**In-line ultrasonic weld inspection gantry for welded steel pipe**

**Who needs it, and why**
- A group of tube mills checks its seams after cutting, so scrap is found hours late. It wants the seam read in the line.
- The mills' own fitters will maintain the machine with hand tools. Drives, guides and bearings must be catalogue items.

**What it must do**
- Carry three water-coupled probes: one reads the weld's profile, two look for flaws.
- Aim each probe on its own, ±100° from the top, at 25°/s. All three may stand at the same angle.
- Press each probe on the pipe with 150 N at any angle.
- Follow pipe that, at each probe, wanders 3 mm in any direction and leans 2.5°.
- Leave a running pipe, and pass over it with 80 mm of air.
- Reach a calibration place 1,100 mm beside the line within 30 s. There, probes and reference pipe pass each other at 0.9 m/s.

**What it meets**
- Pipe of 60.3 to 244.5 mm, axis 1,160 mm above a concrete floor.
- First reference pipe: 114.3 × 6 mm, 1,590 mm long.
- Supplies: 400 V three-phase, 24 V, air at 6 bar, filtered water at 2 bar. The control cabinet stands apart.

**Limits**
- At least 2.8 m between the supports.
- At most 4.5 m wide across the line, 4.2 m high in any position, and 2.5 t.
- Water spray and mill scale all day.

**Safety and service**
- Controlled stop to EN 60204-1, category 1.
- Probes leave the pipe when power fails.
- People work under the raised head; it may not hang on a brake alone.
- The surface that rubs on the pipe is changed on the line in 5 minutes, without tools.

**Volume and maker**
- Six a year.
- The maker has a general machine and fabrication shop, with suppliers for castings, forgings, mouldings, printing, extrusions, gears, grinding, heat treatment, coatings and electronics.

## Design

## What the pipe and the line ask

Pipe radius runs from 30 to 122 mm, so each probe needs 92 mm of radial travel, plus room to lift off. The head must leave a running pipe, so everything around the pipe stays open at the bottom.

I plan 130 kg for the carriage, 300 kg for the lift and 260 kg for the head: 690 kg, or 6.8 kN, hanging about 0.43 m ahead of the beam's centre. These masses are estimates until the first machine is weighed.

## Four choices that set the layout

| Question | Chosen | Alternative | Why it loses |
|---|---|---|---|
| Beam | Closed section 300 × 250 × 8 | Open HE 300 B | Torsion constant 1.85 against 150 million mm⁴: the overhung head would swing by millimetres |
| Aiming | Three open rings, 420 mm apart | Three carriages on one ring | Each carriage covers about 60°, so they can't share an angle |
| Lift | Ball screw, lead 10 | Rack, 36 mm pinion radius | 5.5 kN asks 198 N m at the pinion, against about 10 N m at the screw |
| Calibration run | Move the pipe, about 160 kg | Move the head and lift, 560 kg | Stopping from 1 m/s in 60 mm takes 8.3 m/s²: 1.3 kN against 4.7 kN |

## A portal that doesn't nod

Columns stand 3,670 mm apart. At mid-span the beam sags F·L³/48EI = 0.3 mm. The overhang's 2.9 kN m twists it 0.0002 rad, which is another 0.3 mm at the pipe, 1,420 mm below.

The beam's corner radius is 12 mm, so 276 mm of its front face is flat. Both rail pads fit on that flat. Their seats and shoulders are milled after welding. Size 30 guides, 240 mm apart, carry the overhang: about 1.8 kN m / 0.24 m, shared by two blocks, is 3.8 kN each. Blocks of this size are commonly rated above 30 kN.

## Getting off the pipe

The lift rises 600 mm, with 20 mm of overrun at each end. Its rails ride on the lift and the blocks sit on the carriage, so the carriage plate is only 570 mm high. The motor and thrust bearings are at the screw's lower end. The lift's weight therefore pulls on the screw and can't buckle it.

For work under the head, a 16 mm pin enters the lift's rail bar at one of four heights, 200 mm apart. Its shear stress is 5,500 N / 201 mm² = 27 MPa. Bending governs: 5,500 N × 11.5 mm / 402 mm³ = 157 MPa, under even mild steel's 235 MPa. The lift's amplifier is enabled only while the pin is drawn back.

## Aiming and pressing three probes

Each ring is a hardened V rail, 550 mm inside and open over 60°. The gap is 275 mm, which passes the largest pipe with about 15 mm a side. Four V rollers guide each carriage, the outer two eccentric to take up play. A toothed arc lies behind the rail.

A 32 mm air cylinder presses the wedge. With 109 N of moving weight, the air must give 150 − 109·cos(angle): 41 N at the top and 204 N at 120°, or 0.5 to 2.5 bar. Each station has its own proportional regulator, set from the carriage's encoder.

When power fails, spring-return valves lift the wedges, but they need air. A 1 l reservoir behind a check valve keeps it if the compressor stops too. Three strokes of 125 mm on 603 mm² of piston, with 5 m of tube each, take 0.42 l. That brings 6 bar down to about 4, or 240 N against 109 N of weight. For service, a hand vent empties all that lies behind the check valve; the wedges then sink.

The wedge stands 155 mm ahead of the cylinder. At the full 480 N that is 74 N m, against the guide unit's 90 N m. The pipe's drag, about 0.26 m below the guide's middle, can add 12 N m for each 0.1 of friction, so the regulators' output must be capped nearer the 2.5 bar that pressing needs. The V rollers, with 50 mm between the rail's edges and the wedge 211 mm ahead, would see about 1 kN each along their axes at the full 480 N; their rating for that is to be confirmed with the supplier.

The wedge yaws ±3°, rolls and pitches ±5°, and floats ±10 mm sideways. Spring plungers centre its yaw, roll and side float. Each spring is caged on its own screw, so its twin can't cancel the preload.

A membrane closes the water column above the wear plate. The plate hooks in behind and latches in front.

## Force on every axis

- **Travel:** 690 kg at 1 m/s² needs 0.7 kN plus chain drag. The drive gives 3.2 N m × 30 / 0.036 m, less losses: 2.3 kN.
- **Lift:** needs 5.5 kN, has 8.5 kN. The 6 N m brake holds 6 × 5 × 2π / 0.01 = 18.8 kN.
- **Probe:** about 20 kg at 0.3 m needs 59 N m. The drive gives 0.64 × 40 × 212/18, less losses: 240 N m.
- **Bench:** needs 1.3 kN to brake, has 2.0 kN peak.

## Calibrating at line speed

The reference pipe lies in two V posts. Clamps bear inside its mouths, so nothing stands over it. The slide runs ±500 mm with the wedges lifted. With a wedge down it keeps between −380 and +10 mm, or wedge and posts could meet. All reference holes pass their probes within that window.

## Six a year: cut, weld, mill

At this volume only the membrane earns a mould.

| Pieces | Material | Process |
|---|---|---|
| Columns, beam, bed | S235 hollow section | Sawn, drilled, welded, painted |
| Feet, flanges, lift body | S235 plate | Laser cut, welded; seats machined afterwards |
| Carriage plate | S235 | Plasma cut, faced both sides |
| Cage, cross plates, probe carriages | 6061-T6 | Laser cut, drilled; cage and cross plates anodised |
| Screw brackets, saddles, knuckles, yokes, wedge bodies | 6061-T6 | Milled; knuckles, yokes and wedge bodies anodised |
| V rails | Stainless 420 | Laser cut, milled, hardened between plates, ground |
| Toothed arcs, pinions | Stainless 420 | Hobbed |
| Wear plates | Stainless 420 | Milled, hardened |
| Membrane frames, keepers, drums | Stainless 304 | Laser cut; drums rolled |
| Membranes | Silicone | Pressed in a two-part mould |

Servo gearmotors, guides, racks, screw, cylinders, valves, air reservoir, arrays and acquisition units are bought.

## Fifteen lines up one column

Cables and hoses climb the left column side by side. One chain follows the travel, one the lift. A reverse-bend chain curls round each ring. The acquisition units ride on the lift, which keeps probe cables short. Every servo has its own plug.

## Building it and keeping it running

1. Weld, machine and paint the frames. Square the portal, then ream and dowel its flanges together.
2. Fit rails and rack. Build lift and carriage on the floor, and slide them on from the beam's end.
3. Build each station on its cross plate, join the three in the cage, and hang the head on shims.
4. Add electronics, chains and cables. Set the bench under the head and level it.

In service, the lift is locked before anyone reaches under the head, and a wear plate is changed with its wedge still in the yoke.

## Check against the brief

| Target | Verdict |
|---|---|
| Three water-coupled probes, one for profile, two for flaws | Three carried, with equal arrays; what they read is to be tested on known flaws |
| Pipe 60.3 to 244.5 mm, axis at 1,160 mm | Met: 125 mm stroke for 92 mm; wear plate, probe holder and posts change with size |
| Each probe ±100°, 25°/s, angles shared | Met: ±120°, 30°/s |
| 150 N at any angle | To be tested: seal friction |
| 3 mm wander, 2.5° lean | Met sideways, ±10 mm, and in the tightest tilt, 3°. Inward reach not shown on the smallest pipe: 3 mm there leaves nothing for tolerances, so its wear plate must be made taller, with the array to suit. Film to be tested |
| 80 mm of air over the pipe | Met with the probes within 60° of the top: 108 mm over the largest |
| 1,100 mm aside in 30 s | Reach met, 1,230 mm to the limit switch; about 21 s plus ramps, to be tested |
| 0.9 m/s past the probes | Met: 1.0 m/s, within the bench's window |
| Reference pipe 114.3 × 6 × 1,590 mm | Met |
| 2.8 m opening | Met: 3.27 m between feet |
| 4.5 m wide, 4.2 m high | Met: 4.08 m and 3.80 m |
| 2.5 t | Planned at 1.9 t; to be weighed |
| Given supplies, separate cabinet | Supplies met at the machine's connectors; the cabinet is still to be designed |
| Spray and scale | To be tested; the travel and lift gearmotors' protection class must be specified first |
| Category 1 stop; probes lift on power failure | Stop to be tested. Lifting met, even if the air fails with the power: the reservoir leaves 240 N to raise 109 N. How long leakage lets the probes stay up is to be tested |
| Raised head secured | Met at the four lock heights |
| Wear surface in 5 minutes, no tools | Two latches; time to be tested |
| Catalogue drives, guides and bearings | Missed at the rings: V rails, toothed arcs and their pinions are made to drawing; the rest is bought. Toothed ring segments and pinions from a catalogue must replace them; a size that still passes the largest pipe has to be found |
| Upkeep with hand tools | Not shown: drives and guides unscrew, but ring rails are lined up on a mandrel; the fitters have to try it |
| Six a year | Met without tooling beyond one mould |

Weak spots:
- The side plungers hold about 80 N before the wedge floats, so a wandering pipe loads one flank of the wear plate. This stays open: its effect on film and pressing force must be worked out, and the side springs chosen to suit.
- The lift may run only with wedges up and probes within 60° of the top.

One I don't accept is an air line that the head can tear, as it would whip at 6 bar. Coiled on the column's front, it would reach about 70 mm into the way of the head lowered at the left end. Its peg therefore stands on the column's outer side, and the coil hangs clear of the servo plugs.

The model that follows still lacks the catalogue rings, and its release waits for them.

design.py (build123d, millimetres) builds the pieces and their assembly, and ends with product, the parts list, where each made piece names the folder of its shop programs. Its other words: bodies: what moves as one, the first standing still; joins: how the copies of a body hold; joints: a tree, each at 0 in the pose drawn; stops: copies that meet at the end of a range; loops: pins that close a linkage; couples: gears, screws, belts and cables; followers: pushed along until they touch; springs: their two ends; cables: drawn only; order: each copy with the way it comes from, and how far; show: about six seconds of the product at work; stands: false if it is held, hung or bolted down; mounted: what a wall, door or bench holds; yearly: how many are made in a year; spec: the ratings, loads, sizes and flows of such a product; drives: what moves each axis; tools: tool points with their payload; tolerances: datums, sizes and fits that matter, by piece. Part 1 of 6:

FILE: design.py
"""In-line phased array gantry for the seam of welded pipe, with its calibration bench.

x runs along the beam, y along the pipe, z up. The origin lies on the floor under the reference tube, in the beam's middle plane.
"""

import cmath
import math
from collections import defaultdict

from build123d import *


def grid(xs, ys):
    return [(x, y) for x in xs for y in ys]


def pm(*sizes):
    """Each size to either side."""
    return [side * size for size in sizes for side in (-1, 1)]


def row(count, pitch, middle=0):
    return [middle + (k - (count - 1) / 2) * pitch for k in range(count)]


def clock(radius, angle):
    """The point at an angle from the top, clockwise."""
    return radius * math.sin(math.radians(angle)), radius * math.cos(math.radians(angle))


def moved(points, x=0, y=0):
    return [(u + x, v + y) for u, v in points]


def turned(points, angle):
    """Points turned clockwise about the origin."""
    s, c = clock(1, angle)
    return [(x * c + y * s, y * c - x * s) for x, y in points]


PITCH = {3: 0.5, 4: 0.7, 5: 0.8, 6: 1, 8: 1.25, 10: 1.5, 12: 1.75, 16: 2, 20: 2.5}  # ISO 261 coarse threads
CLEAR = {3: 3.4, 4: 4.5, 5: 5.5, 6: 6.6, 8: 9, 10: 11, 12: 13.5, 16: 17.5, 20: 22}  # ISO 273 clearance holes
CLINCH_HOLE = 6.4  # for M5 self-clinching nuts
LEAD_IN = 0.5
RUNNING = 0.05  # a side, in bought guides and units
SLIP = 0.02  # on the diameter, for keyed hubs

# Pipe and strokes
PIPE_D, PIPE_WALL, PIPE_Z, TUBE_L = 114.3, 6, 1160, 1590
REFERENCE_HOLES = {-50: 3.2, 0: 1.6, 50: 0.8}  # one set for each station
LIFT_STROKE, LIFT_OVER, BENCH_STROKE, PROBE_SWING = 600, 20, 500, 120  # the lift can run over at both ends of its stroke
WEDGE_IN, WEDGE_OUT, WEDGE_DROP = 30, 95, 4  # the stroke serves pipe of 60.3 to 244.5; collars, set for the pipe in hand, catch a wedge that runs off its end
WEDGE_PRESS = 150  # newtons on the pipe, at any angle of the probe
FLOAT_YAW, FLOAT_TILT, FLOAT_SIDE = 3, 5, 10

# Portal
PORTAL_X, SPAN = 185, 3670
COLUMN_X = (PORTAL_X - SPAN / 2, PORTAL_X + SPAN / 2)
COLUMN_W, COLUMN_D, FRAME_WALL, FRAME_R = 250, 200, 8, 20
BEAM_L, BEAM_H, BEAM_D, BEAM_R, BEAM_Z, CAP_T = 4030, 300, 250, 12, 2580, 10  # hot-finished section, EN 10210
BEAM_UNDER, BEAM_TOP = BEAM_Z - BEAM_H / 2, BEAM_Z + BEAM_H / 2
FOOT_T, FOOT_W, SHORT_FOOT_D, LONG_FOOT_Y = 25, 400, 370, (-650, 350)
FLANGE_T, FLANGE_W = 25, 380
COLUMN_L = BEAM_UNDER - 2 * FLANGE_T - FOOT_T
FLANGE_BOLTS, FLANGE_DOWELS = grid(pm(160), pm(90)), [(-160, -45), (160, 45)]
RIB_T, RIB_H, ANCHOR_D, DRAIN_D = 20, 300, 22, 40
LONG_ANCHORS, LONG_JACKS = grid(pm(172), (-622, 322)) + grid(pm(172), (-500, 200)), grid(pm(174), (-560, -160, 260)) + grid(pm(80), [-620])
SHORT_ANCHORS, SHORT_JACKS = grid(row(3, 172), pm(157)), grid(pm(174), pm(110)) + grid(pm(125), pm(160))
JACK_L = 70
HOIST_X, HOIST_Z, HOIST_PAD, HOIST_PAD_T = 1970, 90, 80, 20
ARCH_AT, ARCH_R, ARCH_W, ARCH_T = (-1620, -85), 150, 45, 10
AIR_UNIT_Z, AIR_UNIT_SCREWS, PEG_AT, PEG_D, PEG_L = 1200, grid(pm(45), [40]), (-50, 995), 20, 85  # the peg is on the column's outer side, out of the head's way
TANK_AT, TANK_D, TANK_L, TANK_PORT, TANK_OUT, TANK_SCREWS = (-5, 1440), 110, 150, 85, 60, grid(pm(50), pm(67))
BOX_AT, BOX_SCREWS, BOX_SIZE, BOX_ENTRY = (-45, 1100), grid(pm(45), pm(230)), (160, 400, 90), 18
BOX_GLANDS, INLET_AT, INLET_SCREWS, COLUMN_EARTH = pm(15), (72, 1250), grid(pm(25), [0]), (-30, 740)
CLEAT_W, CLEAT_H, CLEAT_L, CLEAT_SCREWS, CLEAT_X, CLEAT_Y, CLEAT_Z = 164, 16, 30, grid([0], pm(95)), row(4, 560, -400), 14, (1700, 2200)
LANE_PITCH, LANE_GAP = 12, 2
TRUNK = {"left switch": 5, "right switch": 5, "travel motor": 11, "lower switch": 6, "upper switch": 6, "lift lock": 5, "air": 10, "earth": 6, "control": 12,
         "data": 9, "lift motor": 10, "probe 1": 9, "probe 2": 9, "probe 3": 9, "water": 12}  # what runs side by side up the column, with its diameter
LANE_W = [d + LANE_GAP for d in TRUNK.values()]
LANES = {name: sum(LANE_W[:k]) + (LANE_W[k] - sum(LANE_W)) / 2 for k, name in enumerate(TRUNK)}

# Profile rail guides, sizes 30 and 25 (ISO 12090): rail width and height, hole pitch, screw, counterbore and its depth;
# block width, length and height over the rail's seat, hole spacing and depth of thread
GUIDE_30 = dict(rail_w=28, rail_h=26, pitch=80, m=8, bore=14, bore_h=12, w=60, l=100, h=45, holes=40, thread=10)
GUIDE_25 = dict(rail_w=23, rail_h=22, pitch=60, m=6, bore=11, bore_h=9, w=48, l=84, h=40, holes=35, thread=8)
RAIL_END, BLOCK_UNDER, RAIL_COVER = 20, 6, (20, 0.3)

# Travel axis
PAD_W, PAD_T, DATUM_H, PAD_GAP, RAIL_GAP, TRAVEL_HOLES = 40, 15, 4, 236, 240, 36  # the pads lie wholly on the beam's flat
TRAVEL_RAIL_L = (TRAVEL_HOLES - 1) * GUIDE_30["pitch"] + 2 * RAIL_END
BUFFER_D, BUFFER_L, BUFFER_UP, STOP_L, STOP_H, STOP_SCREWS = 40, 25, 22, 80, 42, [(-12, -10), (-12, 10), (25, 0)]
STOP_X = TRAVEL_RAIL_L / 2 + BUFFER_L + STOP_L / 2
PAD_L = TRAVEL_HOLES // 2 * GUIDE_30["pitch"]  # two lengths butt together under each rail
RACK_M, RACK_W, RACK_X, RACK_L, RACK_PAD_W, RACK_PAD_T, RACK_HOLE_UP = 3, 29, 660, 2400, 40, 25, 17
RACK_HOLES = row(20, 120)
TRAVEL_TEETH, TRAVEL_RATIO, TRAVEL_PINION = 24, 30, (505, 13)
RACK_Z = BEAM_Z + TRAVEL_PINION[1] + RACK_M * TRAVEL_TEETH / 2
CARRIAGE_Y, CARRIAGE_T, TRAVEL_BLOCK_X = -BEAM_D / 2 - PAD_T - GUIDE_30["h"], 26, 225
STRIKER_FACE, STRIKER_T, STRIKER_W, STRIKER_SCREWS = 335, 25, 62, pm(23)  # the cage is then 34 or more from the columns' gussets, three times the buffers' stroke
STRIKERS = grid(pm(STRIKER_FACE - STRIKER_T / 2), pm(RAIL_GAP / 2))
STRIKER_HOLES = [(x, z + v) for x, z in STRIKERS for v in STRIKER_SCREWS]
CARRIAGE_REACH = TRAVEL_RAIL_L / 2 - STRIKER_FACE
TRAVEL_RANGE = [PORTAL_X - CARRIAGE_REACH, PORTAL_X + CARRIAGE_REACH]
TRAVEL_BOX_SCREWS, TRAVEL_PILOT, TRAVEL_BOX_UNDER, TRAVEL_MOTOR_AT = grid((-80, 130), pm(62)), 90, 105, (20, 270, 75)
LEDGE, LEDGE_SCREWS = (210, 20, 90), grid(pm(80), [0])
LEDGE_AT = (495, TRAVEL_PINION[1] - TRAVEL_BOX_UNDER - LEDGE[1] / 2)
SWITCH_SCREWS, SWITCH_H, SWITCH_Z, SWITCH_Y, FLAG_X, FLAG_SCREWS = grid(pm(24), [0]), 55, 110, -75, 110, grid([0], pm(12))
SWITCH_RIM, SWITCH_SLOT = 20, 8  # a switch trips when a flag's edge reaches the rim of its face; slots in its base set it so far each way
FLAG_L, TRAVEL_OVER = 100, 40  # the travel switches trip so far before the buffers
SWITCH_X = [end + FLAG_X + past for end, past in zip(TRAVEL_RANGE, pm(FLAG_L / 2 + SWITCH_RIM - TRAVEL_OVER))]
SWITCH_FEET, SWITCH_GAP, BRACKET_T = grid(pm(42), [-22]), 5, 5

# Cable chains: the fixed run, the loop and the moving run are counted in links
CHAIN_PITCH, CHAIN_DEPTH, CHAIN_WALL, CHAIN_SCREWS = 76, 72, 10, pm(50)
TRAVEL_CHAIN_W, TRAVEL_CHAIN_Y, TRAVEL_LOOP_X, TRAVEL_LINKS = 170, 25, 1190, (8, 5, 10)
LIFT_CHAIN_W, LIFT_CHAIN_X, LIFT_LOOP_Z, LIFT_LINKS = 200, -500, 3285, (4, 6, 15)
TRAVEL_LOOP_H, LIFT_LOOP_H = (CHAIN_PITCH / math.tan(math.pi / 2 / (links[1] + 1)) for links in (TRAVEL_LINKS, LIFT_LINKS))
TRAVEL_CHAIN_X, ARM_X = (TRAVEL_LOOP_X - (links - 1) * CHAIN_PITCH for links in TRAVEL_LINKS[::2])
LIFT_CHAIN_Z = [LIFT_LOOP_Z - (links - 1) * CHAIN_PITCH for links in LIFT_LINKS[::2]]
TRAY_T, TRAY_X, TRAY_L, TRAY_SCREWS = 2, 1310, 1460, grid(row(4, 360, 100), [0])
ARM_Z, ARM_SCREWS, SHELF_SCREWS, SHELF_Z, SHELF_WINDOW = BEAM_TOP + TRAY_T + TRAVEL_LOOP_H, grid(pm(20), (-100, -60)), grid([-275], (20, 60, 100)), 2860, 90
WATER_PANEL_Y = CARRIAGE_Y - CARRIAGE_T - BRACKET_T - CHAIN_DEPTH - LIFT_LOOP_H

# Lift: heights are over the lower edge of the back plate
LIFT_Z, BACK_W, BACK_H, BACK_T, BAR_W, BAR_T = 1590, 660, 1410, 15, 80, 45
LIFT_Y = CARRIAGE_Y - CARRIAGE_T - GUIDE_30["h"] - BAR_T
LIFT_RAIL_X, LIFT_RAIL_H, LIFT_HOLES, LIFT_BLOCK_Z = 190, 820, 15, (2545, 2900)
LIFT_RAIL_L = (LIFT_HOLES - 1) * GUIDE_30["pitch"] + 2 * RAIL_END
LONG_PAD, LONG_PAD_H, LONG_PAD_SCREWS = (90, 305), 1200, grid(pm(24), pm(78, 108, 138))
SHORT_PAD, SHORT_PAD_H, SHORT_PAD_SCREWS = (70, 160), 1300, grid(pm(22), pm(65))
SPREADER_T, BAR_SCREWS = 3, grid(pm(24), (290, 440, 600))
EAR_X, EAR_H, EAR_L, EAR_BOLTS, EAR_HOLES, FLAG_BAR, SPARE_AT = 378, 1208, 395, grid([0], pm(105, 170)), grid([0], pm(137.5)), 30, (-280, 1210)
LIFT_SWITCH_X, FLAG_BAR_L, TOP_FLAG_L = {"lower switch": EAR_X - 5, "upper switch": 278}, 380, 60
FLAG_OFF = SWITCH_RIM + LIFT_OVER / 2  # from a switch's axis to its flag at the end of the stroke: it is free there, and trips halfway through the overrun
LIFT_SWITCH_Z = LIFT_Z + EAR_H - FLAG_BAR_L / 2 - FLAG_OFF - BEAM_Z
TOP_FLAG_AT = (LIFT_SWITCH_X["upper switch"], BEAM_Z + LIFT_SWITCH_Z - FLAG_OFF - LIFT_Z - LIFT_STROKE - TOP_FLAG_L / 2)
CHEEK_X, CHEEK_T, BODY_D, FLOOR_H, DECK_H, SHELF_T = 308, 12, 515, 195, 508, 12
HANGER_T, HANGER_W, HANGER_BOLTS, HANGER_DOWELS, HANGER_GUSSET_X = 15, 630, grid(pm(285), [25]), grid(pm(235), [25]), 250
SHIM_T, DECK_EARTH, TRIM_T = 2, (150, -225), 2
# Cable ways: middle, width, height and corner radius
WAYS = {"Shelf": ((LIFT_CHAIN_X, SHELF_WINDOW), 160, 40, 12), "Cheek": ((-80, 262), 100, 86, 10), "Floor": ((-120, -150), 260, 140, 30), "Deck": ((0, -105), 440, 130, 30),
        "Hanger": ((0, 135), 120, 58, 28), "Panel": ((-545, 420), 70, 70, 34)}
PANEL_T, PANEL_W, PANEL_H, STRIP_W, STRIP_T = 5, 614, 312, 30, 12
PANEL_SCREWS = grid(pm(CHEEK_X - STRIP_W / 2), row(3, 120))
MODULE_X, MODULE_FACE, MODULE_BODY, MODULE_SCREWS = row(3, 140), (132, 252, 18), (104, 220, 320), grid(pm(59), row(3, 100))
MODULE_SOCKETS = grid(row(3, 36), [-62])
HOOD_T, HOOD_R, HOUSING, HOUSING_SCREWS = 2, 2, (500, 485, 185), grid(pm(268), row(3, 200))
HATCH, HATCH_Y, HATCH_SCREWS, ROOF_SCREWS, ROOF_RISE = (296, 300, 40), -75, grid(pm(164), pm(110)), grid(pm(100), [22]), 35
HOUSING_Y = -3 - HOUSING[1] / 2  # from the back plate's face
VALVES_AT, VALVE_SCREWS, BOARD_AT, BOARD, BOARD_SCREWS = (-25, -260), grid(pm(92), [0]), (60, -375), (100, 70, 1.6), grid(pm(45), pm(30))
ENTRY, ENTRY_WINDOW, ENTRY_SCREWS, GROMMET = (120, 58, 17), (86, 36, 3), grid(pm(51.5), pm(16)), 22  # split entry frame of size 16 B; the plugs pass through its window
GROMMETS = grid(row(4, GROMMET), row(2, GROMMET))
BOARD_PLUGS = dict(zip(("water", "air", "hub 1", "hub 2", "control", "hub 3"), (GROMMETS[k] for k in (0, 1, 2, 4, 5, 6))))  # each socket stands straight under its grommet
BOARD_LEADS, BOARD_UP = {"water": 6, "air": 7, "control": TRUNK["control"], "hub 1": 5, "hub 2": 5, "hub 3": 5}, 10
BOARD_BOX, BOARD_BOX_WALL, BOARD_BOX_SCREWS, LID_T, LID_SCREWS = (140, 110, 55), 3, grid(pm(78), [0]), 5, grid(pm(63), pm(48))
WATER_PANEL_SCREWS, WATER_AT, WATER_SCREWS = grid([-255], (240, 360, 480)), (-450, 1850), grid(pm(52), [0])

# Service lock: a plunger on the carriage enters one of four holes in the left rail bar
LOCK_LIFTS, LOCK_Z, LOCK_BEHIND, LOCK_GAP = row(4, LIFT_STROKE / 3, LIFT_STROKE / 2), 2555, 27, 3  # its axis lies behind the back plate
LOCK_BLOCK, LOCK_SCREWS, LOCK_M, LOCK_PIN_D, LOCK_STROKE = (40, 100, 85), grid([0], row(3, 35)), (24, 2), 16, 20
LOCK_X, LOCK_AHEAD = -LIFT_RAIL_X - BAR_W / 2 - LOCK_GAP - LOCK_BLOCK[0] / 2, GUIDE_30["h"] + BAR_T - LOCK_BEHIND

# Ball screw 32 x 10 with a DIN 69051 nut, heights over the floor
SCREW_D, SCREW_LEAD, SCREW_BACK, LIFT_RATIO = 32, 10, 45, 5
SCREW_Y = LIFT_Y + SCREW_BACK
NUT_Z, NUT_D, NUT_L, NUT_FLANGE, NUT_BOLTS = 2890, 50, 75, 15, [clock(32.5, a) for a in pm(45, 90, 135)]
NUT_BRACKET_SCREWS, RING_T, SUPPORT_T = grid(pm(46), (-45, -15)), 15, 30
SUPPORT_Z = NUT_Z + NUT_FLANGE + LIFT_OVER + RING_T + SUPPORT_T
THRUST_H, THRUST_SCREWS, THRUST_DOWELS, CAP_SCREWS = 50, grid(pm(44), (13, 37)), grid(pm(20), [25]), grid(pm(30), pm(30))
THRUST_Z = NUT_Z - NUT_L - LIFT_STROKE - LIFT_OVER - RING_T - THRUST_H
LIFT_MOTOR_Z, MOUNT_T, MOUNT_SCREWS, MOUNT_DOWELS, LIFT_BOX_SCREWS = 2020, 20, grid(pm(46), [10]), grid(pm(20), [10]), [clock(35, a) for a in pm(45, 135)]
SCREW_DOWELS, DOWEL_IN = moved(THRUST_DOWELS, y=THRUST_Z - LIFT_Z) + moved(MOUNT_DOWELS, y=LIFT_MOTOR_Z - LIFT_Z), 10  # they keep gearbox and screw in line

# Head: a station's sizes are about the pipe axis, "ahead" from the front face of its cross plate
CAGE_W, CAGE_UP, CAGE_DOWN, CAGE_T, CAGE_NOSE, STATION_PITCH = 1130, 480, 370, 20, 150, 420
STATION_Y = [LIFT_Y - BACK_T - CAGE_T + (k - 1) * STATION_PITCH for k in range(3)]
STATION_TURN = (0, 20, -20)
CAGE_SCREWS, THROAT_R, THROAT_W, WINDOW_R = row(7, 128, 55), 250, 300, 437
TIE_W, TIE_T, TIE_Z = 35, 12, -342
TOOLING_HOLES, BUNDLE_X, BUNDLE_AHEAD, CABLE_TIE_Z = [clock(300, a) for a in pm(75)] + grid(pm(220), [-340]), -506, 12, row(3, 155, 70)
RING_OUT, RING_IN, RING_MID, RING_HALF, RING_T_V, RING_LAND, RING_BORE = 325, 275, 300, 150, 12, 2, (11, 6.5)
POST_D, POST_L, POST_ANGLES, RING_DOWELS = 40, 85, row(12, 25), [clock(RING_MID, a) for a in pm(100)]
RING_SCREW_D = 7  # the rail's holes allow for its growth in the quench
ARC_M, ARC_TEETH, ARC_T, ARC_IN, PINION_TEETH, BACKLASH, SPACER_T, PROBE_RATIO = 3, 212, 15, 280, 18, 0.15, 8, 40  # the teeth stay behind the rail
ARC_HALF = 88.5 * 360 / ARC_TEETH  # it ends in a gap between two teeth
RAIL_AHEAD = POST_L + ARC_T + SPACER_T
DRUM_T, DRUM_W, DRUM_HALF, DRUM_SCREWS, DRUM_AHEAD, CHAIN_POST = 2, 68, 142, pm(37.5, 137.5), 24, -112.5
ROLLER_ROOT, ROLLER_W, ROLLER_ANGLE, ECCENTRIC, ECCENTRIC_D = 15, 16, 13, 1, 12  # the inner pair is the datum, the outer pair is set against the rail
ROLLER_R = (RING_IN - ROLLER_ROOT - RUNNING, RING_OUT + ROLLER_ROOT + RUNNING)
ROLLERS = [clock(r, a) for r in ROLLER_R for a in pm(ROLLER_ANGLE)]
ECCENTRIC_HOLES = [p for a in pm(ROLLER_ANGLE) for p in turned([(ECCENTRIC, ROLLER_R[1])], a)]
SLED_AHEAD, SLED_T = RAIL_AHEAD + RING_T_V + 10, 15
DRIVE_ANGLE, DRIVE_R, DRIVE_PILOT, DRIVE_SCREWS = 24, ARC_M * (ARC_TEETH + PINION_TEETH) / 2, 62, [clock(42, a) for a in pm(60, 120)]
PINION_AHEAD, PINION_W, PINION_HUB, PINION_L, PINION_BORE, KEYWAY = POST_L + 2, 15, 30, 42, 14, (5, 2.3)
GUARD_R, GUARD_POSTS, GUARD_POST_L, GUARD_T = 367, pm(92), 65, 10
END_STOP_ANGLE, END_STOP_T, END_STOP_SCREWS, END_PEG, END_PEG_D = 145.5, 6, grid(pm(11), pm(11)), (-20, -46), 22  # four screws take the drive's stall and a run into the stop
TEE_ANGLE, TEE_R, HUB_AT, HUB_SCREWS = -21, 430, (-420, 440), grid(pm(38), [0])
CURL_PITCH, CURL_DEPTH, CURL_W, CURL_WALL, CURL_LINKS, CURL_LOOP, CURL_AHEAD, CURL_SCREWS = 60, 40, 44, 4, 32, 4.5, 55, pm(10)
CURL_HOLES = [CURL_AHEAD + across for across in CURL_SCREWS]
DRUM_DRAINS = [a + (b - a) * k / 6 for a, b in zip(POST_ANGLES, POST_ANGLES[1:]) for k in range(1, 6)]  # five between each two posts
DRUM_HOLES = grid(DRUM_SCREWS + DRUM_DRAINS, [DRUM_AHEAD]) + grid([CHAIN_POST], CURL_HOLES)
DRUM_R, CURL_SEAT = RING_MID + POST_D / 2 + DRUM_T, 488
CURL_BRACKET_T, CURL_BRACKET_SCREWS = 3, grid(pm(14), [455])

# Wedge suspension: heights are radii from the pipe axis
CYLINDER_W, CYLINDER_T, CYLINDER_R, CYLINDER_L, CYLINDER_SCREWS = 120, 50, 248, 170, grid(pm(23), (276, 356))
ROD_GUIDE_L, ROD_X, ROD_D, BARREL_W, COLLAR_D, COLLAR_W, TOOL_PLATE_T = 130, 43, 20, 44, 40, 15, 20
COLLAR_R = CYLINDER_R + ROD_GUIDE_L + WEDGE_DROP
CYLINDER_PORTS = grid([0], (CYLINDER_R + 10, CYLINDER_R + CYLINDER_L - 14))
ORIFICE_D = 0.9  # in the fitting of each port: it sets the wedge's speed both ways
CYLINDER_AHEAD = SLED_AHEAD + SLED_T + CYLINDER_T / 2
PIVOT_R, PIVOT_D, BUSH_D, KNUCKLE_H, KNUCKLE_NOSE, PLAY = round(PIPE_D / 2) + 40, 16, 18, 38, 61, 0.05
TOOL_PLATE_R = PIVOT_R + KNUCKLE_H / 2 + 1
STOP_PIN_D, YAW_PIN, ROLL_PIN, PITCH_PIN, PIN_IN, SHOULDER_IN = 8, 19, 20, (18, -6), 15, 10
END_PLAY = 0.3  # the yaw and roll screws stand this far out of their seats, so that their heads never clamp the bushes
SHOULDER_SEAT = SHOULDER_IN - END_PLAY
YOKE_BAR, YOKE_ARM, YOKE_H, YOKE_X, WEDGE_AHEAD = 28, 25, 40, 91, 325
YOKE_AHEAD = CYLINDER_AHEAD + KNUCKLE_NOSE + 1
YOKE_BACK = WEDGE_AHEAD - YOKE_AHEAD
WEDGE_W, WEDGE_D, WEDGE_H, WEDGE_CORNER, CHAMBER = 154, 94, 32, 3, (98, 28, 7)
TRUNNION_D, TRUNNION_IN, PITCH_BUSH_D, TRUNNION_WASHER_T = 12, 7, 14, 1.6
TRUNNION_L = TRUNNION_IN + YOKE_X + YOKE_ARM + FLOAT_SIDE - WEDGE_W / 2

# Centring: three pairs of plungers. Each spring is caged on a shoulder screw, so its whole preload holds the middle and its twin can't cancel it
BRIDGE_T, BRIDGE_H, BRIDGE_STEP, BRIDGE_SCREWS = 25, 53, 6, grid(pm(22), [TOOL_PLATE_R + TOOL_PLATE_T / 2 - PIVOT_R])
CUP_BORE, CUP_PLAY, CUP_L, CUP_FLOOR, CUP_SCREW_D, CUP_THREAD, SPRING_D = 16, 0.2, 24, 6, 6, 11, 15
SIDE_CUP, YAW_CUP_X, ROLL_CUP_X, ROLL_DOWEL_Z = (33, 4), YOKE_X + YOKE_ARM / 2, 45, -10
PLUNGERS = {  # the screw's shoulder, how far the cup stands out, and the spring's wire
    "Side": dict(shoulder=50, proud=YOKE_X - WEDGE_W / 2, wire=2),
    "Yaw": dict(shoulder=40, proud=YOKE_AHEAD - CYLINDER_AHEAD - CYLINDER_T / 2 - BRIDGE_T, wire=2.3),
    "Roll": dict(shoulder=30, proud=BRIDGE_STEP - ROLL_DOWEL_Z - STOP_PIN_D / 2, wire=2),
}

# Water column. The wear plate, and the probe holder with its array, are change parts: their sizes follow from the pipe in hand
MEMBRANE, MEMBRANE_T, MEMBRANE_SEAT, BELLY, BELLY_DOWN = (106, 36, 10), 1, 0.8, (86, 24, 6), 2.5  # the belly hangs below the vents
RETAINER, RETAINER_T, RETAINER_SCREWS = (124, 54, 8), 3, grid(pm(57), pm(10)) + grid(pm(22), pm(22))
WEAR_W, WEAR_Y, WEAR_DEEP, WATER_FILM, WEAR_ENTRY, WEAR_LAND = 160, (-WEDGE_D / 2, WEDGE_D / 2 - 2), 25, 0.3, 8, 5
WEAR_R, WEAR_RELIEF, RELIEF_DOWN = PIVOT_R - WEDGE_H / 2, (BELLY[0] + 4, BELLY[1] + 4, 7), 16  # the relief lets the check beam by the narrow window of a small pipe
WEAR_H = round(WEAR_R - PIPE_D / 2 + WEAR_DEEP)
WEAR_WINDOW = (min(WEAR_RELIEF[0], round(2 * math.sqrt(WEAR_DEEP * (PIPE_D - WEAR_DEEP))) - 2 * WEAR_LAND), *WEAR_RELIEF[1:])  # the pipe in hand always shuts it
FLUTE_D, FLUTES = 6, grid(row(WEAR_WINDOW[0] // 12, 10), [-WEAR_WINDOW[1] / 2 - 1])  # they spread the water along the window's front edge
SOLE_POCKET, SOLE_POCKET_X, SOLE_POCKET_DEEP, SOLE_FILLET = (16, 30, 5), 60, 4, 1
WEAR_PIN_D, WEAR_PIN, WEAR_PIN_IN, FEED_R, PLUG_M, PLUG_L = 6, (-68, -33), 9, WEAR_R - 8, 10, 8
HOLDER, HOLDER_SCREWS, ARRAY, ARRAY_SCREWS, INLET_Y, SIDE_PORT = (144, 44, 20), grid(pm(64), pm(14)), (56, 22), grid(pm(36), [0]), -36, (-30, -3)
WATER_PATH, CHECK_X, CHECK_UP, CHECK_SEAT_D = 49, 45, 18, 16  # the check beam leaves the holder's underside beside the array
ARRAY_R = round(PIPE_D / 2) + WATER_PATH
CHECK_TILT = round(math.degrees(math.atan2(CHECK_X, PIVOT_R + WEDGE_H / 2)), 1)  # at the pipe's axis: 27.6 degrees in the holder for 60.3, 14.2 in that for 244.5
CHECK_SEAT = Pos(CHECK_X, 0, 0) * Rot(0, CHECK_TILT, 0) * Pos(0, 0, CHECK_UP)
CORD, GROOVE_W, GROOVE_H = 2, 3, 1.5  # O-rings, squeezed by a quarter
CHAMBER_SEAL, ARRAY_SEAL, FEED_SEAL = (105, 35, 10.5), (62.4, 28.4, 9.2), 12  # along the cord's middle
LATCH_X, LATCH_SCREWS, CATCH_DOWN = pm(50), grid(pm(9), (-3, 9)), WEDGE_H / 2 + 13
KEEPER_T, KEEPER_EYE, KEEPER_SCREWS, HOOK_TILT = 4, 9.2, grid(pm(9), [-10]), 5

# Calibration bench
BED_Y, BED_L, BED_W, BED_H, BED_WALL, BED_R, BED_UNDER = -435, 2040, 200, 180, 8, 16, 480
BED_TOP = BED_UNDER + BED_H
PEDESTAL_Y, PEDESTAL_W, PEDESTAL_D, PEDESTAL_FOOT, PEDESTAL_T = pm(750), 180, 120, (350, 205), 20
PEDESTAL_BOLTS, PEDESTAL_JACKS, PEDESTAL_ANCHORS = grid(pm(75), pm(82)), grid(pm(112), pm(80)), grid(pm(150), pm(76))
BENCH_RAIL_X, BENCH_HOLES, SADDLE_Y, SADDLE_L, SADDLE_GRIP = 60, 28, 250, 90, 23
BENCH_RAIL_L = (BENCH_HOLES - 1) * GUIDE_25["pitch"] + 2 * RAIL_END
SLIDE_W, SLIDE_H, SLIDE_L, SLIDE_WALL, SLIDE_TOP, SLIDE_HOLES = 250, 168, 1920, 15, 790, grid([-280], (-42, -77))
SADDLE_Z = BED_TOP + PAD_T + GUIDE_25["h"]
SADDLE_H, SADDLE_SCREWS = SLIDE_TOP - SLIDE_WALL - SADDLE_Z, grid(pm(18), pm(26))
END_Y, END_T, END_H, END_SCREWS, DAMPER_Z, EYE_Y = 890, 60, 98, grid(pm(75), pm(20)), 70, 995
BENCH_M, BENCH_RACK_W, BENCH_TEETH, BENCH_RATIO, BENCH_PINION = 2, 24, 32, 10, (-560, 600)
BENCH_RACK_Y, BENCH_RACK_L, BENCH_RACK_HOLES, BENCH_HOLE_UP = -575, 1500, row(12, 125), 14
BENCH_RACK_Z = BENCH_PINION[1] + BENCH_M * BENCH_TEETH / 2
RACK_SEAT_DEEP, RELIEF_DEEP, SEAT_RUN_OUT = 3, 6, 12  # milled into the slide's right leg from the saddles' holes: the rack's seat, and room for the pinion under it
RACK_SEAT_H, RELIEF_H = (BENCH_RACK_Z + up - SLIDE_TOP + SLIDE_H for up in (BENCH_RACK_W - BENCH_M, 3 * BENCH_M))  # over the leg's edge; the rack is pushed up against the seat's shoulder
BENCH_RACK_X = SLIDE_W / 2 - RACK_SEAT_DEEP
MOUNT_X, BENCH_MOUNT_T, DRIVE_SHELF_T, BENCH_PILOT, BENCH_BOX_SCREWS, BENCH_MOTOR_AT = 175, 20, 15, 70, grid(pm(54), pm(54)), (-85, 0, 65)
MOUNT_FOOT, MOUNT_BOLTS = 180, grid([MOUNT_X - BENCH_MOUNT_T / 2], row(3, 60))
GUARD_X, GUARD_Y, GUARD_L, GUARD_H, GUARD_SCREWS, SOCKET_X = 425, -615, 495, 225, grid((280, 385), pm(75)), 335
BENCH_OVER, BENCH_SWITCH_Z, BENCH_EARTH = 60, 560, (240, 0)  # the switches stand on the bed's left wall and look away from it
BENCH_SWITCH_Y = pm(BENCH_STROKE - BENCH_OVER + FLAG_L / 2 + SWITCH_RIM)  # they trip one braking distance before the dampers, and stay covered up to them
BENCH_FLAG_Z, BENCH_FLAG_T, BENCH_FLAG_SCREWS = 660, 3, grid(pm(30), [0])
BENCH_WINDOW = (-380, 10)  # the bench's way with a wedge down: at any angle of the probes, the posts stay one braking distance from wear plates, yokes and bridges
TOWER_W, TOWER_T, TOWER_H, TOWER_Y, TOWER_CAP_H, VEE_T, VEE_Y, VEE_R = 110, 20, 250, -150, 40, 50, -20, 11  # from the tube's end
TOWER_SCREWS, CLAMP_Y, CLAMP_PIN, CLAMP_T, CLAMP_SEAT, FINGER_T = grid(pm(72), (-140, 120)), -90, (-28, 41), 25, 34, 12
FORK_AT, FORK_D, FORK_W, CAP_NOTCH = (0, 42), 100, FINGER_T + 0.5, (14, 12, 22)
CLAMP_Z = SLIDE_TOP + TOWER_T + TOWER_H + TOWER_CAP_H


# ---------------------------------------------------------------- sketch shapes and hole features

SIDES = {"+X": (1, 0, 0), "-X": (-1, 0, 0), "+Y": (0, 1, 0), "-Y": (0, -1, 0), "+Z": (0, 0, 1), "-Z": (0, 0, -1)}
FOOTED, HANGING = (Align.CENTER, Align.CENTER, Align.MIN), (Align.CENTER, Align.CENTER, Align.MAX)


def spots(side, level, points):
    """Places on the face that looks to one side; the points give the other two coordinates, and z points out of the face."""
    k = "XYZ".index(side[1])
    return [Location(Plane((*p[:k], level, *p[k:]), x_dir=(0, 1, 0) if k == 0 else (1, 0, 0), z_dir=SIDES[side])) for p in points]


class Outline(BaseSketchObject):
    """A polygon of corners (x, y) or (x, y, radius)."""

    def __init__(self, *corners, mode=Mode.ADD):
        points, turns = [Vector(c[0], c[1]) for c in corners], []
        for k, (corner, p) in enumerate(zip(corners, points)):
            radius = corner[2] if len(corner) > 2 else 0
            a, b = (points[k - 1] - p).normalized(), (points[(k + 1) % len(points)] - p).normalized()
            half = math.acos(a.dot(b)) / 2
            reach, middle = radius / math.tan(half), radius / math.sin(half) - radius
            turns.append([p + a * reach, p + (a + b).normalized() * middle, p + b * reach] if radius else [p])
        edges = []
        for turn, after in zip(turns, turns[1:] + turns[:1]):
            edges += [Edge.make_three_point_arc(*turn)] if len(turn) > 1 else []
            edges += [Edge.make_line(turn[-1], after[0])] if (after[0] - turn[-1]).length > 1e-6 else []
        face = Face(Wire(edges))
        super().__init__(face if face.normal_at().Z > 0 else -face, mode=mode)


class Fold(Outline):
    """The section of bent sheet: one face runs through the corners, and the metal lies to its left."""

    def __init__(self, *corners, t, r):
        points, near, far = [Vector(c) for c in corners], [], []
        ways = [(b - a).normalized() for a, b in zip(points, points[1:])]
        for p, a, b in zip(points, ways[:1] + ways, ways + ways[-1:]):
            q, bend = p + Vector(-a.Y - b.Y, a.X + b.X) * (t / (1 + a.dot(b))), a.cross(b).Z
            near.append((p.X, p.Y, 0 if abs(bend) < 1e-9 else r + t * (bend > 0)))
            far.append((q.X, q.Y, 0 if abs(bend) < 1e-9 else r + t * (bend < 0)))
        super().__init__(*near, *far[::-1])


class Sector(BaseSketchObject):
    """Part of a ring, between two angles from the top."""

    def __init__(self, inner, outer, start, end, mode=Mode.ADD):
        arcs = [Edge.make_three_point_arc(*(clock(r, a) for a in angles)) for r, angles in ((inner, (start, (start + end) / 2, end)), (outer, (end, (start + end) / 2, start)))]
        super().__init__(Face(Wire([arcs[0], Edge.make_line(arcs[0] @ 1, arcs[1] @ 0), arcs[1], Edge.make_line(arcs[1] @ 1, arcs[0] @ 0)])), mode=mode)


class Gear(BaseSketchObject):
    """20 degree involute teeth, 2.25 modules deep, one of them on +x."""

    def __init__(self, module, teeth, mode=Mode.ADD):
        pitch_r = module * teeth / 2
        base, root, tip = pitch_r * math.cos(math.radians(20)), pitch_r - 1.25 * module, pitch_r + module
        roll = lambda r: math.tan(math.acos(min(base / r, 1))) - math.acos(min(base / r, 1))
        half = lambda r: (math.pi * module - 2 * BACKLASH) / (4 * pitch_r) + roll(pitch_r) - roll(r)
        at = lambda k, side, r: (r * math.cos(2 * math.pi * k / teeth + side * half(r)), r * math.sin(2 * math.pi * k / teeth + side * half(r)))
        low, edges = max(base, root), []
        for k in range(teeth):
            for side in (-1, 1):
                edges.append(Edge.make_three_point_arc(*(at(k, side, r) for r in (low, (low + tip) / 2, tip)[::-side])))
                if low > root:
                    edges.append(Edge.make_line(at(k, side, root), at(k, side, low)))
            edges.append(Edge.make_three_point_arc(at(k, -1, tip), at(k, 0, tip), at(k, 1, tip)))
            edges.append(Edge.make_three_point_arc(at(k, 1, root), at(k + 0.5, 0, root), at(k + 1, -1, root)))
        face = Face(Wire(edges))
        super().__init__(face if face.normal_at().Z > 0 else -face, mode=mode)


def block(x, y, z, mode=Mode.ADD):
    """A box between two values of each coordinate."""
    with Locations((min(x), min(y), min(z))):
        Box(abs(x[1] - x[0]), abs(y[1] - y[0]), abs(z[1] - z[0]), align=Align.MIN, mode=mode)


def boss(side, level, points, d, height):
    with Locations(*spots(side, level, points)):
        Cylinder(d / 2, height, align=FOOTED)


def spun(*profile):
    """The solid that a profile of (radius, z) sweeps about z."""
    return Solid.revolve(Face(Wire.make_polygon([(r, 0, z) for r, z in profile])), 360, Axis.Z)


def sink(side, level, points, *steps):
    """Round holes of one profile: (diameter, depth) from the mouth down."""
    with Locations(*spots(side, level, points)):
        add(spun((0, 0), *((d / 2, -depth) for d, depth in steps), *([(0, -steps[-1][1])] if steps[-1][0] else [])), mode=Mode.SUBTRACT)


def point(d):
    """The height of a 118 degree drill point."""
    return d / 2 / math.tan(math.radians(59))


def drill(side, level, points, d, depth, blind=False):
    sink(side, level, points, (d, 0), (d, depth), *([(0, depth + point(d))] if blind else []))


def ream(side, level, points, d, depth, blind=False):
    """A seat with a lead-in; a blind one ends in its pilot hole."""
    end = [(d - 0.2, depth), (d - 0.2, depth + 1), (0, depth + 1 + point(d - 0.2))] if blind else []
    sink(side, level, points, (d + 2 * LEAD_IN, 0), (d, LEAD_IN), (d, depth), *end)


def tap(side, level, points, m, depth, blind=False):
    """A thread; a blind one is drilled three pitches deeper."""
    core, below = m - PITCH[m], depth + 3 * PITCH[m]
    sink(side, level, points, (m, 0), (m, depth), *([(core, depth), (core, below), (0, below + point(core))] if blind else []))


def counterbore(side, level, points, d, depth, bore, bore_depth):
    sink(side, level, points, (bore, 0), (bore, bore_depth), (d, bore_depth), (d, depth))


def countersink(side, level, points, m, depth):
    """For an ISO 10642 head."""
    sink(side, level, points, (2.24 * m, 0), (CLEAR[m], (2.24 * m - CLEAR[m]) / 2), (CLEAR[m], depth))


def shoulder_seat(side, level, points):
    """For an ISO 7379 screw of 16 with M12: the seat takes the bending off its neck."""
    tap(side, level, points, 12, SHOULDER_SEAT + 22, blind=True)
    drill(side, level, points, PIVOT_D, SHOULDER_SEAT)


def plunger_depth(kind):
    return PLUNGERS[kind]["shoulder"] - CUP_FLOOR + CUP_L - PLUNGERS[kind]["proud"]


def plunger_seat(kind, side, level, points, blind=True):
    """A flat-bottomed bore, with the thread for an ISO 7379 screw of 6 in its floor."""
    drill(side, level, points, CUP_BORE, plunger_depth(kind))
    tap(side, level - sum(SIDES[side]) * plunger_depth(kind), points, 5, CUP_THREAD, blind)


def plugged_passage(side, level, at, depth):
    """A water way at the core size of its plug's thread."""
    core = PLUG_M - PITCH[PLUG_M]
    sink(side, level, [at], (PLUG_M, 0), (PLUG_M, PLUG_L + 3), (core, PLUG_L + 3), (core, depth), (0, depth + point(core)))


def recess(z, size, depth, play=0):
    """A pocket with round corners, down from a level, or up if its depth is negative."""
    w, d, r = size
    with BuildSketch(Plane.XY.offset(z)) as outline:
        RectangleRounded(w + 2 * play, d + 2 * play, r + play)
    extrude(outline.sketch, -depth, mode=Mode.SUBTRACT)


def seal_groove(z, w, d, r):
    with BuildSketch(Plane.XY.offset(z)) as ring:
        RectangleRounded(w + GROOVE_W, d + GROOVE_W, r + GROOVE_W / 2)
        RectangleRounded(w - GROOVE_W, d - GROOVE_W, r - GROOVE_W / 2, mode=Mode.SUBTRACT)
    extrude(ring.sketch, GROOVE_H, both=True, mode=Mode.SUBTRACT)


class CableWay(BaseSketchObject):
    def __init__(self, name):
        middle, *sizes = WAYS[name]
        with BuildSketch() as way:
            with Locations(middle):
                RectangleRounded(*sizes)
        super().__init__(way.sketch, mode=Mode.SUBTRACT)


def block_screws(guide, centres):
    return [(x + u, y + v) for x, y in centres for u, v in grid(pm(guide["holes"] / 2), pm(guide["holes"] / 2))]


def stop_hole(radius, angle):
    """The hole that lets a stop pin swing so far to each side."""
    return round(STOP_PIN_D + 4 * radius * math.sin(math.radians(angle) / 2), 1)


# ---------------------------------------------------------------- portal

def hollow_section(plane, w, h, wall, r, length):
    """Rectangular hollow section, to both sides of the plane."""
    with BuildSketch(plane) as section:
        RectangleRounded(w, h, r)
        RectangleRounded(w - 2 * wall, h - 2 * wall, r - wall, mode=Mode.SUBTRACT)
    extrude(section.sketch, length / 2, both=True)


def gusset(base, height, t):
    with BuildPart() as piece:
        with BuildSketch():
            Outline((0, 0), (base, 0), (base, 12), (10, height), (0, height))
        extrude(amount=t / 2, both=True)
    return piece.part


def end_cap(w, h, r):
    with BuildPart() as piece:
        with BuildSketch():
            RectangleRounded(w - 8, h - 8, r - 4)
        extrude(amount=CAP_T)
    return piece.part


def foot(w, ys, t, anchors, jacks):
    with BuildPart() as piece:
        with BuildSketch():
            Outline((-w / 2, ys[0], 5), (w / 2, ys[0], 5), (w / 2, ys[1], 5), (-w / 2, ys[1], 5))
            Circle(DRAIN_D / 2, mode=Mode.SUBTRACT)
        extrude(amount=t)
        drill("+Z", t, anchors, ANCHOR_D, t)
        tap("+Z", t, jacks, 16, t)
    return piece.part


def make_long_foot():
    return foot(FOOT_W, LONG_FOOT_Y, FOOT_T, LONG_ANCHORS, LONG_JACKS)


def make_short_foot():
    return foot(FOOT_W, pm(SHORT_FOOT_D / 2), FOOT_T, SHORT_ANCHORS, SHORT_JACKS)


def make_long_rib():
    front, back = LONG_FOOT_Y[0] + 30, LONG_FOOT_Y[1] - 40
    with BuildPart() as piece:
        with BuildSketch():
            Outline((front, 0), (back, 0), (back, 190, 30), (160, RIB_H, 30), (-280, RIB_H, 100), (front, 120, 30))
        extrude(amount=RIB_T / 2, both=True)
    return piece.part


def make_rib_gusset():
    return gusset(48, RIB_H - 15, RIB_T)


def make_foot_gusset():
    return gusset(62, 240, RIB_T)


def make_top_gusset():
    return gusset(55, 170, 15)


def make_left_column():
    middle = FOOT_T + COLUMN_L / 2
    with BuildPart() as piece:
        hollow_section(Plane.XY, COLUMN_W, COLUMN_D, FRAME_WALL, FRAME_R, COLUMN_L)
        tap("-Y", -COLUMN_D / 2, moved(AIR_UNIT_SCREWS, y=AIR_UNIT_Z - middle), 6, FRAME_WALL)
        tap("-Y", -COLUMN_D / 2, moved(TANK_SCREWS, TANK_AT[0], TANK_AT[1] - middle), 6, FRAME_WALL)
        tap("+Y", COLUMN_D / 2, moved(BOX_SCREWS, BOX_AT[0], BOX_AT[1] - middle), 8, FRAME_WALL)
        tap("+Y", COLUMN_D / 2, moved(moved(INLET_SCREWS, *INLET_AT) + [COLUMN_EARTH], y=-middle), 6, FRAME_WALL)
        tap("+Y", COLUMN_D / 2, [(y, z - middle) for x, y in CLEAT_SCREWS for z in CLEAT_Z], 5, FRAME_WALL)
    return piece.part


def make_right_column():
    with BuildPart() as piece:
        hollow_section(Plane.XY, COLUMN_W, COLUMN_D, FRAME_WALL, FRAME_R, COLUMN_L)
    return piece.part


def column_flange(bolt_d):
    with BuildPart() as piece:
        with BuildSketch():
            RectangleRounded(FLANGE_W, BEAM_D, 5)
        extrude(amount=FLANGE_T)
        drill("+Z", FLANGE_T, FLANGE_BOLTS, bolt_d, FLANGE_T)
        ream("-Z", 0, FLANGE_DOWELS, 12, FLANGE_T)
    return piece.part


def make_top_flange():
    return column_flange(CLEAR[20])


def make_beam_seat():
    return column_flange(20)


def make_beam():
    with BuildPart() as piece:
        hollow_section(Plane.YZ, BEAM_D, BEAM_H, FRAME_WALL, BEAM_R, BEAM_L)
        tap("+Z", BEAM_H / 2, moved(TRAY_SCREWS, TRAY_X - PORTAL_X, TRAVEL_CHAIN_Y), 6, FRAME_WALL)
        tap("+Z", BEAM_H / 2, moved(grid([0], CHAIN_SCREWS), TRAVEL_CHAIN_X - PORTAL_X, TRAVEL_CHAIN_Y), 8, FRAME_WALL)
        tap("+Z", BEAM_H / 2, [p for x in CLEAT_X for p in moved(CLEAT_SCREWS, x - PORTAL_X, CLEAT_Y)], 5, FRAME_WALL)
        tap("+Z", BEAM_H / 2, [p for x in SWITCH_X for p in moved(SWITCH_FEET, x - PORTAL_X, SWITCH_Y)], 6, FRAME_WALL)
        drill("-Y", -BEAM_D / 2, grid(pm(HOIST_X), [HOIST_Z]), CLEAR[20], FRAME_WALL)
        drill("+Y", BEAM_D / 2, [(0, -100)], 10, FRAME_WALL)  # vent
    return piece.part


def make_beam_cap():
    return end_cap(BEAM_D, BEAM_H, BEAM_R)


def tapped_pad(w, d, t, m):
    with BuildPart() as piece:
        with BuildSketch():
            RectangleRounded(w, d, 10)
        extrude(amount=t)
        tap("+Z", t, [(0, 0)], m, t)
    return piece.part


def make_hoist_pad():
    return tapped_pad(HOIST_PAD, HOIST_PAD, HOIST_PAD_T, 20)


def make_cable_arch():
    """It keeps the slings off the cables where they come over the beam."""
    with BuildPart() as piece:
        with BuildSketch():
            Sector(ARCH_R - ARCH_W, ARCH_R, -90, 90)
        extrude(amount=ARCH_T)
    return piece.part


def guide_pad(length, guide, holes, offset):
    """The rail is pushed against a shoulder; seat and shoulder are milled after welding."""
    Box(length, PAD_W, PAD_T, align=FOOTED)
    block(pm(length / 2), (-PAD_W / 2, offset - guide["rail_w"] / 2), (PAD_T, PAD_T + DATUM_H))
    tap("+Z", PAD_T, grid(row(holes, guide["pitch"]), [offset]), guide["m"], PAD_T)


def make_rail_pad():
    with BuildPart() as piece:
        guide_pad(PAD_L, GUIDE_30, TRAVEL_HOLES // 2, (RAIL_GAP - PAD_GAP) / 2)
    return piece.part


def make_stop_pad():
    with BuildPart() as piece:
        Box(2 * (STOP_X - PAD_L), PAD_W, PAD_T, align=FOOTED)
        tap("+Z", PAD_T, STOP_SCREWS, 8, PAD_T)
    return piece.part


def make_rack_pad():
    with BuildPart() as piece:
        Box(RACK_L, RACK_PAD_W, RACK_PAD_T, align=FOOTED)
        tap("+Z", RACK_PAD_T, grid(RACK_HOLES, [0]), 8, RACK_PAD_T)
    return piece.part


def make_stop_block():
    with BuildPart() as piece:
        Box(STOP_L, PAD_W, STOP_H, align=FOOTED)
        counterbore("+Z", STOP_H, STOP_SCREWS, CLEAR[8], STOP_H, 15, 9)
        tap("-X", -STOP_L / 2, [(0, BUFFER_UP)], 8, 12, blind=True)
    return piece.part


def make_chain_tray():
    half = TRAVEL_CHAIN_W / 2 + 8
    with BuildPart() as piece:
        with BuildSketch(Plane.YZ):
            Fold((-half, 25), (-half, 0), (half, 0), (half, 25), t=TRAY_T, r=2)
        extrude(amount=TRAY_L / 2, both=True)
        drill("+Z", TRAY_T, TRAY_SCREWS, CLEAR[6], TRAY_T)
        drill("+Z", TRAY_T, grid([TRAVEL_CHAIN_X - TRAY_X], CHAIN_SCREWS), CLEAR[8], TRAY_T)
    return piece.part

def make_cable_cleat():
    half, top = CLEAT_W / 2, CLEAT_H
    with BuildPart() as piece:
        with BuildSketch(Plane.YZ):
            Fold((-half - 22, 0), (-half, 0), (-half, top), (half, top), (half, 0), (half + 22, 0), t=TRAY_T, r=2)
        extrude(amount=CLEAT_L / 2, both=True)
        drill("+Z", TRAY_T, CLEAT_SCREWS, CLEAR[5], TRAY_T)
    return piece.part


def make_switch_bracket():
    with BuildPart() as piece:
        with BuildSketch(Plane.YZ):
            Fold((-40, 0), (BRACKET_T, 0), (BRACKET_T, 145), t=BRACKET_T, r=BRACKET_T)
        extrude(amount=55, both=True)
        drill("+Z", BRACKET_T, SWITCH_FEET, CLEAR[6], BRACKET_T)
        tap("-Y", 0, moved(SWITCH_SCREWS, y=SWITCH_Z), 5, BRACKET_T)
    return piece.part


def make_hose_peg():
    with BuildPart() as piece:
        with BuildSketch(Plane.XZ):
            Outline((0, 0), (PEG_D / 2, 0), (PEG_D / 2, PEG_L - 25), (15, PEG_L - 20), (15, PEG_L - 1), (14, PEG_L), (0, PEG_L))
        revolve(axis=Axis.Z)
    return piece.part


# ---------------------------------------------------------------- carriage

def make_carriage_plate():
    half = STRIKER_FACE + 5
    with BuildPart() as piece:
        with BuildSketch():
            Outline((-half, -170, 10), (610, -170, 10), (610, -85, 15), (660, -85, 10), (660, 100, 10), (ARM_X + 55, 100, 15), (ARM_X + 55, 400, 10),
                    (ARM_X - 55, 400, 10), (ARM_X - 55, 100, 15), (half, 100, 15), (half, 400, 10), (-half, 400, 10))
            with Locations((0, 20)):
                RectangleRounded(180, 260, 40, mode=Mode.SUBTRACT)
        extrude(amount=CARRIAGE_T)
        top = CARRIAGE_T
        drill("+Z", top, block_screws(GUIDE_30, grid(pm(TRAVEL_BLOCK_X), pm(RAIL_GAP / 2))), CLEAR[8], top)
        drill("+Z", top, block_screws(GUIDE_30, grid(pm(LIFT_RAIL_X), [z - BEAM_Z for z in LIFT_BLOCK_Z])), CLEAR[8], top)
        drill("+Z", top, moved(NUT_BRACKET_SCREWS, y=NUT_Z - BEAM_Z), CLEAR[10], top)
        drill("+Z", top, STRIKER_HOLES, CLEAR[8], top)
        drill("+Z", top, moved(LOCK_SCREWS, LOCK_X, LOCK_Z - BEAM_Z), CLEAR[12], top)
        drill("+Z", top, [TRAVEL_PINION], TRAVEL_PILOT + 3, top)  # play for setting the backlash
        tap("+Z", top, moved(TRAVEL_BOX_SCREWS, *TRAVEL_PINION), 10, top)
        tap("+Z", top, moved(ARM_SCREWS, ARM_X, ARM_Z - BEAM_Z) + moved(SHELF_SCREWS, y=SHELF_Z - BEAM_Z) + moved(LEDGE_SCREWS, *LEDGE_AT), 8, top)
        tap("+Z", top, moved(FLAG_SCREWS, FLAG_X, BEAM_H / 2 + SWITCH_Z), 6, top)
        tap("+Z", top, [p for x in LIFT_SWITCH_X.values() for p in moved(SWITCH_SCREWS, x, LIFT_SWITCH_Z)], 5, top)
    return piece.part


def make_striker():  # it straddles the rail and meets the buffer ahead of the guide block
    half, low = STRIKER_W / 2, BLOCK_UNDER - GUIDE_30["h"]
    slot, roof = GUIDE_30["rail_w"] / 2 + 1, GUIDE_30["rail_h"] + 2 - GUIDE_30["h"]
    with BuildPart() as piece:
        with BuildSketch():
            Outline((-half, 0), (-half, low), (-slot, low), (-slot, roof, 3), (slot, roof, 3), (slot, low), (half, low), (half, 0))
        extrude(amount=STRIKER_T / 2, both=True)
        tap("+Y", 0, grid(STRIKER_SCREWS, [0]), 8, 17, blind=True)
    return piece.part


def make_drive_ledge():
    """Pushed up under the gearbox once the mesh is set, it keeps the setting."""
    with BuildPart() as piece:
        Box(*LEDGE, align=FOOTED)
        drill("+Z", LEDGE[2], LEDGE_SCREWS, CLEAR[8], LEDGE[2])
    return piece.part


def make_switch_flag():
    with BuildPart() as piece:
        Box(FLAG_L, 50, 50, align=FOOTED)
        counterbore("+Z", 50, FLAG_SCREWS, CLEAR[6], 50, 11, 15)
    return piece.part


def make_chain_arm():
    reach = TRAVEL_CHAIN_Y + TRAVEL_CHAIN_W / 2 - CARRIAGE_Y
    with BuildPart() as piece:
        with BuildSketch(Plane.YZ):
            Fold((reach, 0), (0, 0), (0, -120), t=8, r=12)
        extrude(amount=35, both=True)
        drill("+Y", 8, ARM_SCREWS, CLEAR[8], 8)
        tap("+Z", 0, grid([0], [TRAVEL_CHAIN_Y - CARRIAGE_Y + y for y in CHAIN_SCREWS]), 8, 8)
    return piece.part


def make_chain_shelf():
    left, right, high = LIFT_CHAIN_X - LIFT_CHAIN_W / 2 - 5, -BACK_W / 2 - 10, LIFT_CHAIN_Z[0] + 35 - SHELF_Z
    with BuildPart() as piece:
        with BuildSketch(Plane.YZ.offset(left)):
            Fold((-125, 70), (-125, 15), (0, 15), (0, 45), t=BRACKET_T, r=BRACKET_T)
        extrude(amount=right - left)
        with BuildSketch(Plane.XZ):
            Outline((left, 45), (right + 8, 45), (right + 8, 0, 8), (-255, 0, 8), (-255, 120, 8), (-380, 120, 8), (-380, high, 8), (left, high, 8))
            CableWay("Shelf")
        extrude(amount=BRACKET_T)
        drill("-Y", -BRACKET_T, SHELF_SCREWS + grid([LIFT_CHAIN_X + x for x in CHAIN_SCREWS], [LIFT_CHAIN_Z[0] - SHELF_Z]), CLEAR[8], BRACKET_T)
    return piece.part


def make_lock_block():
    with BuildPart() as piece:
        Box(*LOCK_BLOCK, align=FOOTED)
        tap("-Z", 0, LOCK_SCREWS, 12, 27, blind=True)
        drill("-X", -LOCK_BLOCK[0] / 2, [(0, LOCK_AHEAD)], LOCK_M[0], LOCK_BLOCK[0])  # fine thread for the plunger
    return piece.part


def make_nut_bracket():
    with BuildPart() as piece:
        block(pm(60), (-31, SCREW_BACK), (-60, 0))
        ream("+Z", 0, [(0, 0)], NUT_D + 1, 60)  # the nut finds the screw's line before it is tightened
        tap("+Z", 0, NUT_BOLTS, 8, 18, blind=True)
        tap("+Y", SCREW_BACK, NUT_BRACKET_SCREWS, 10, 22, blind=True)
    return piece.part


# ---------------------------------------------------------------- lift

def make_back_plate():
    half, ear = BACK_W / 2, EAR_X + 32
    with BuildPart() as piece:
        with BuildSketch():
            Outline((-half, 0, 10), (half, 0, 10), (half, EAR_H - EAR_L / 2, 10), (ear, EAR_H - EAR_L / 2, 20), (ear, BACK_H, 20), (-half, BACK_H, 5))
        extrude(amount=BACK_T)
        with BuildSketch(Plane.XY.offset(BACK_T)):
            for size, places in ((LONG_PAD, grid(pm(LIFT_RAIL_X), [LONG_PAD_H])), (SHORT_PAD, [(0, SHORT_PAD_H)])):
                with Locations(*places):
                    RectangleRounded(size[0] + 1, size[1] + 1, 10)
        extrude(amount=-SPREADER_T, mode=Mode.SUBTRACT)
        for x in pm(LIFT_RAIL_X):
            drill("+Z", BACK_T, moved(LONG_PAD_SCREWS, x, LONG_PAD_H) + moved(BAR_SCREWS, x), CLEAR[8], BACK_T)
        drill("+Z", BACK_T, moved(SHORT_PAD_SCREWS, y=SHORT_PAD_H) + moved(MOUNT_SCREWS, y=LIFT_MOTOR_Z - LIFT_Z), CLEAR[8], BACK_T)
        drill("+Z", BACK_T, moved(THRUST_SCREWS, y=THRUST_Z - LIFT_Z), CLEAR[12], BACK_T)
        drill("+Z", BACK_T, moved(EAR_BOLTS, EAR_X, EAR_H), CLEAR[10], BACK_T)
        drill("+Z", BACK_T, moved(EAR_HOLES, EAR_X, EAR_H), CLEAR[8], BACK_T)
        drill("+Z", BACK_T, HANGER_BOLTS, CLEAR[16], BACK_T)
        ream("+Z", BACK_T, SCREW_DOWELS, 8, BACK_T)
        tap("+Z", BACK_T, moved(FLAG_SCREWS, *TOP_FLAG_AT), 6, BACK_T)
        tap("+Z", BACK_T, [SPARE_AT], 10, BACK_T)
    return piece.part


def spreader(size, screws):
    with BuildPart() as piece:
        with BuildSketch():
            RectangleRounded(*size, 10)
        extrude(amount=SPREADER_T)
        drill("+Z", SPREADER_T, screws, CLEAR[8], SPREADER_T)
    return piece.part


def make_long_spreader():
    return spreader(LONG_PAD, LONG_PAD_SCREWS)


def make_short_spreader():
    return spreader(SHORT_PAD, SHORT_PAD_SCREWS)


def make_cheek():
    top = DECK_H + SHELF_T
    with BuildPart() as piece:
        with BuildSketch():
            Outline((0, 55), (0, BACK_H + 15), (-20, BACK_H + 15), (-225, top, 130), (-BODY_D, top), (-BODY_D, FLOOR_H), (-160, FLOOR_H, 200), (-45, 55))
            CableWay("Cheek")
        extrude(amount=CHEEK_T / 2, both=True)
        tap("+Z", CHEEK_T / 2, WATER_PANEL_SCREWS, 6, CHEEK_T)
    return piece.part


def make_floor():
    with BuildPart() as piece:
        with BuildSketch():
            Rectangle(2 * CHEEK_X, BODY_D, align=(Align.CENTER, Align.MAX))
            CableWay("Floor")
        extrude(amount=SHELF_T)
    return piece.part


def make_deck():
    with BuildPart() as piece:
        with BuildSketch():
            Rectangle(2 * CHEEK_X, BODY_D - PANEL_T, align=(Align.CENTER, Align.MAX))
            CableWay("Deck")
        extrude(amount=SHELF_T)
        tap("+Z", SHELF_T, moved(HOUSING_SCREWS, y=HOUSING_Y) + moved(VALVE_SCREWS, *VALVES_AT) + moved(BOARD_BOX_SCREWS, *BOARD_AT), 5, SHELF_T)
        tap("+Z", SHELF_T, [DECK_EARTH], 6, SHELF_T)
    return piece.part
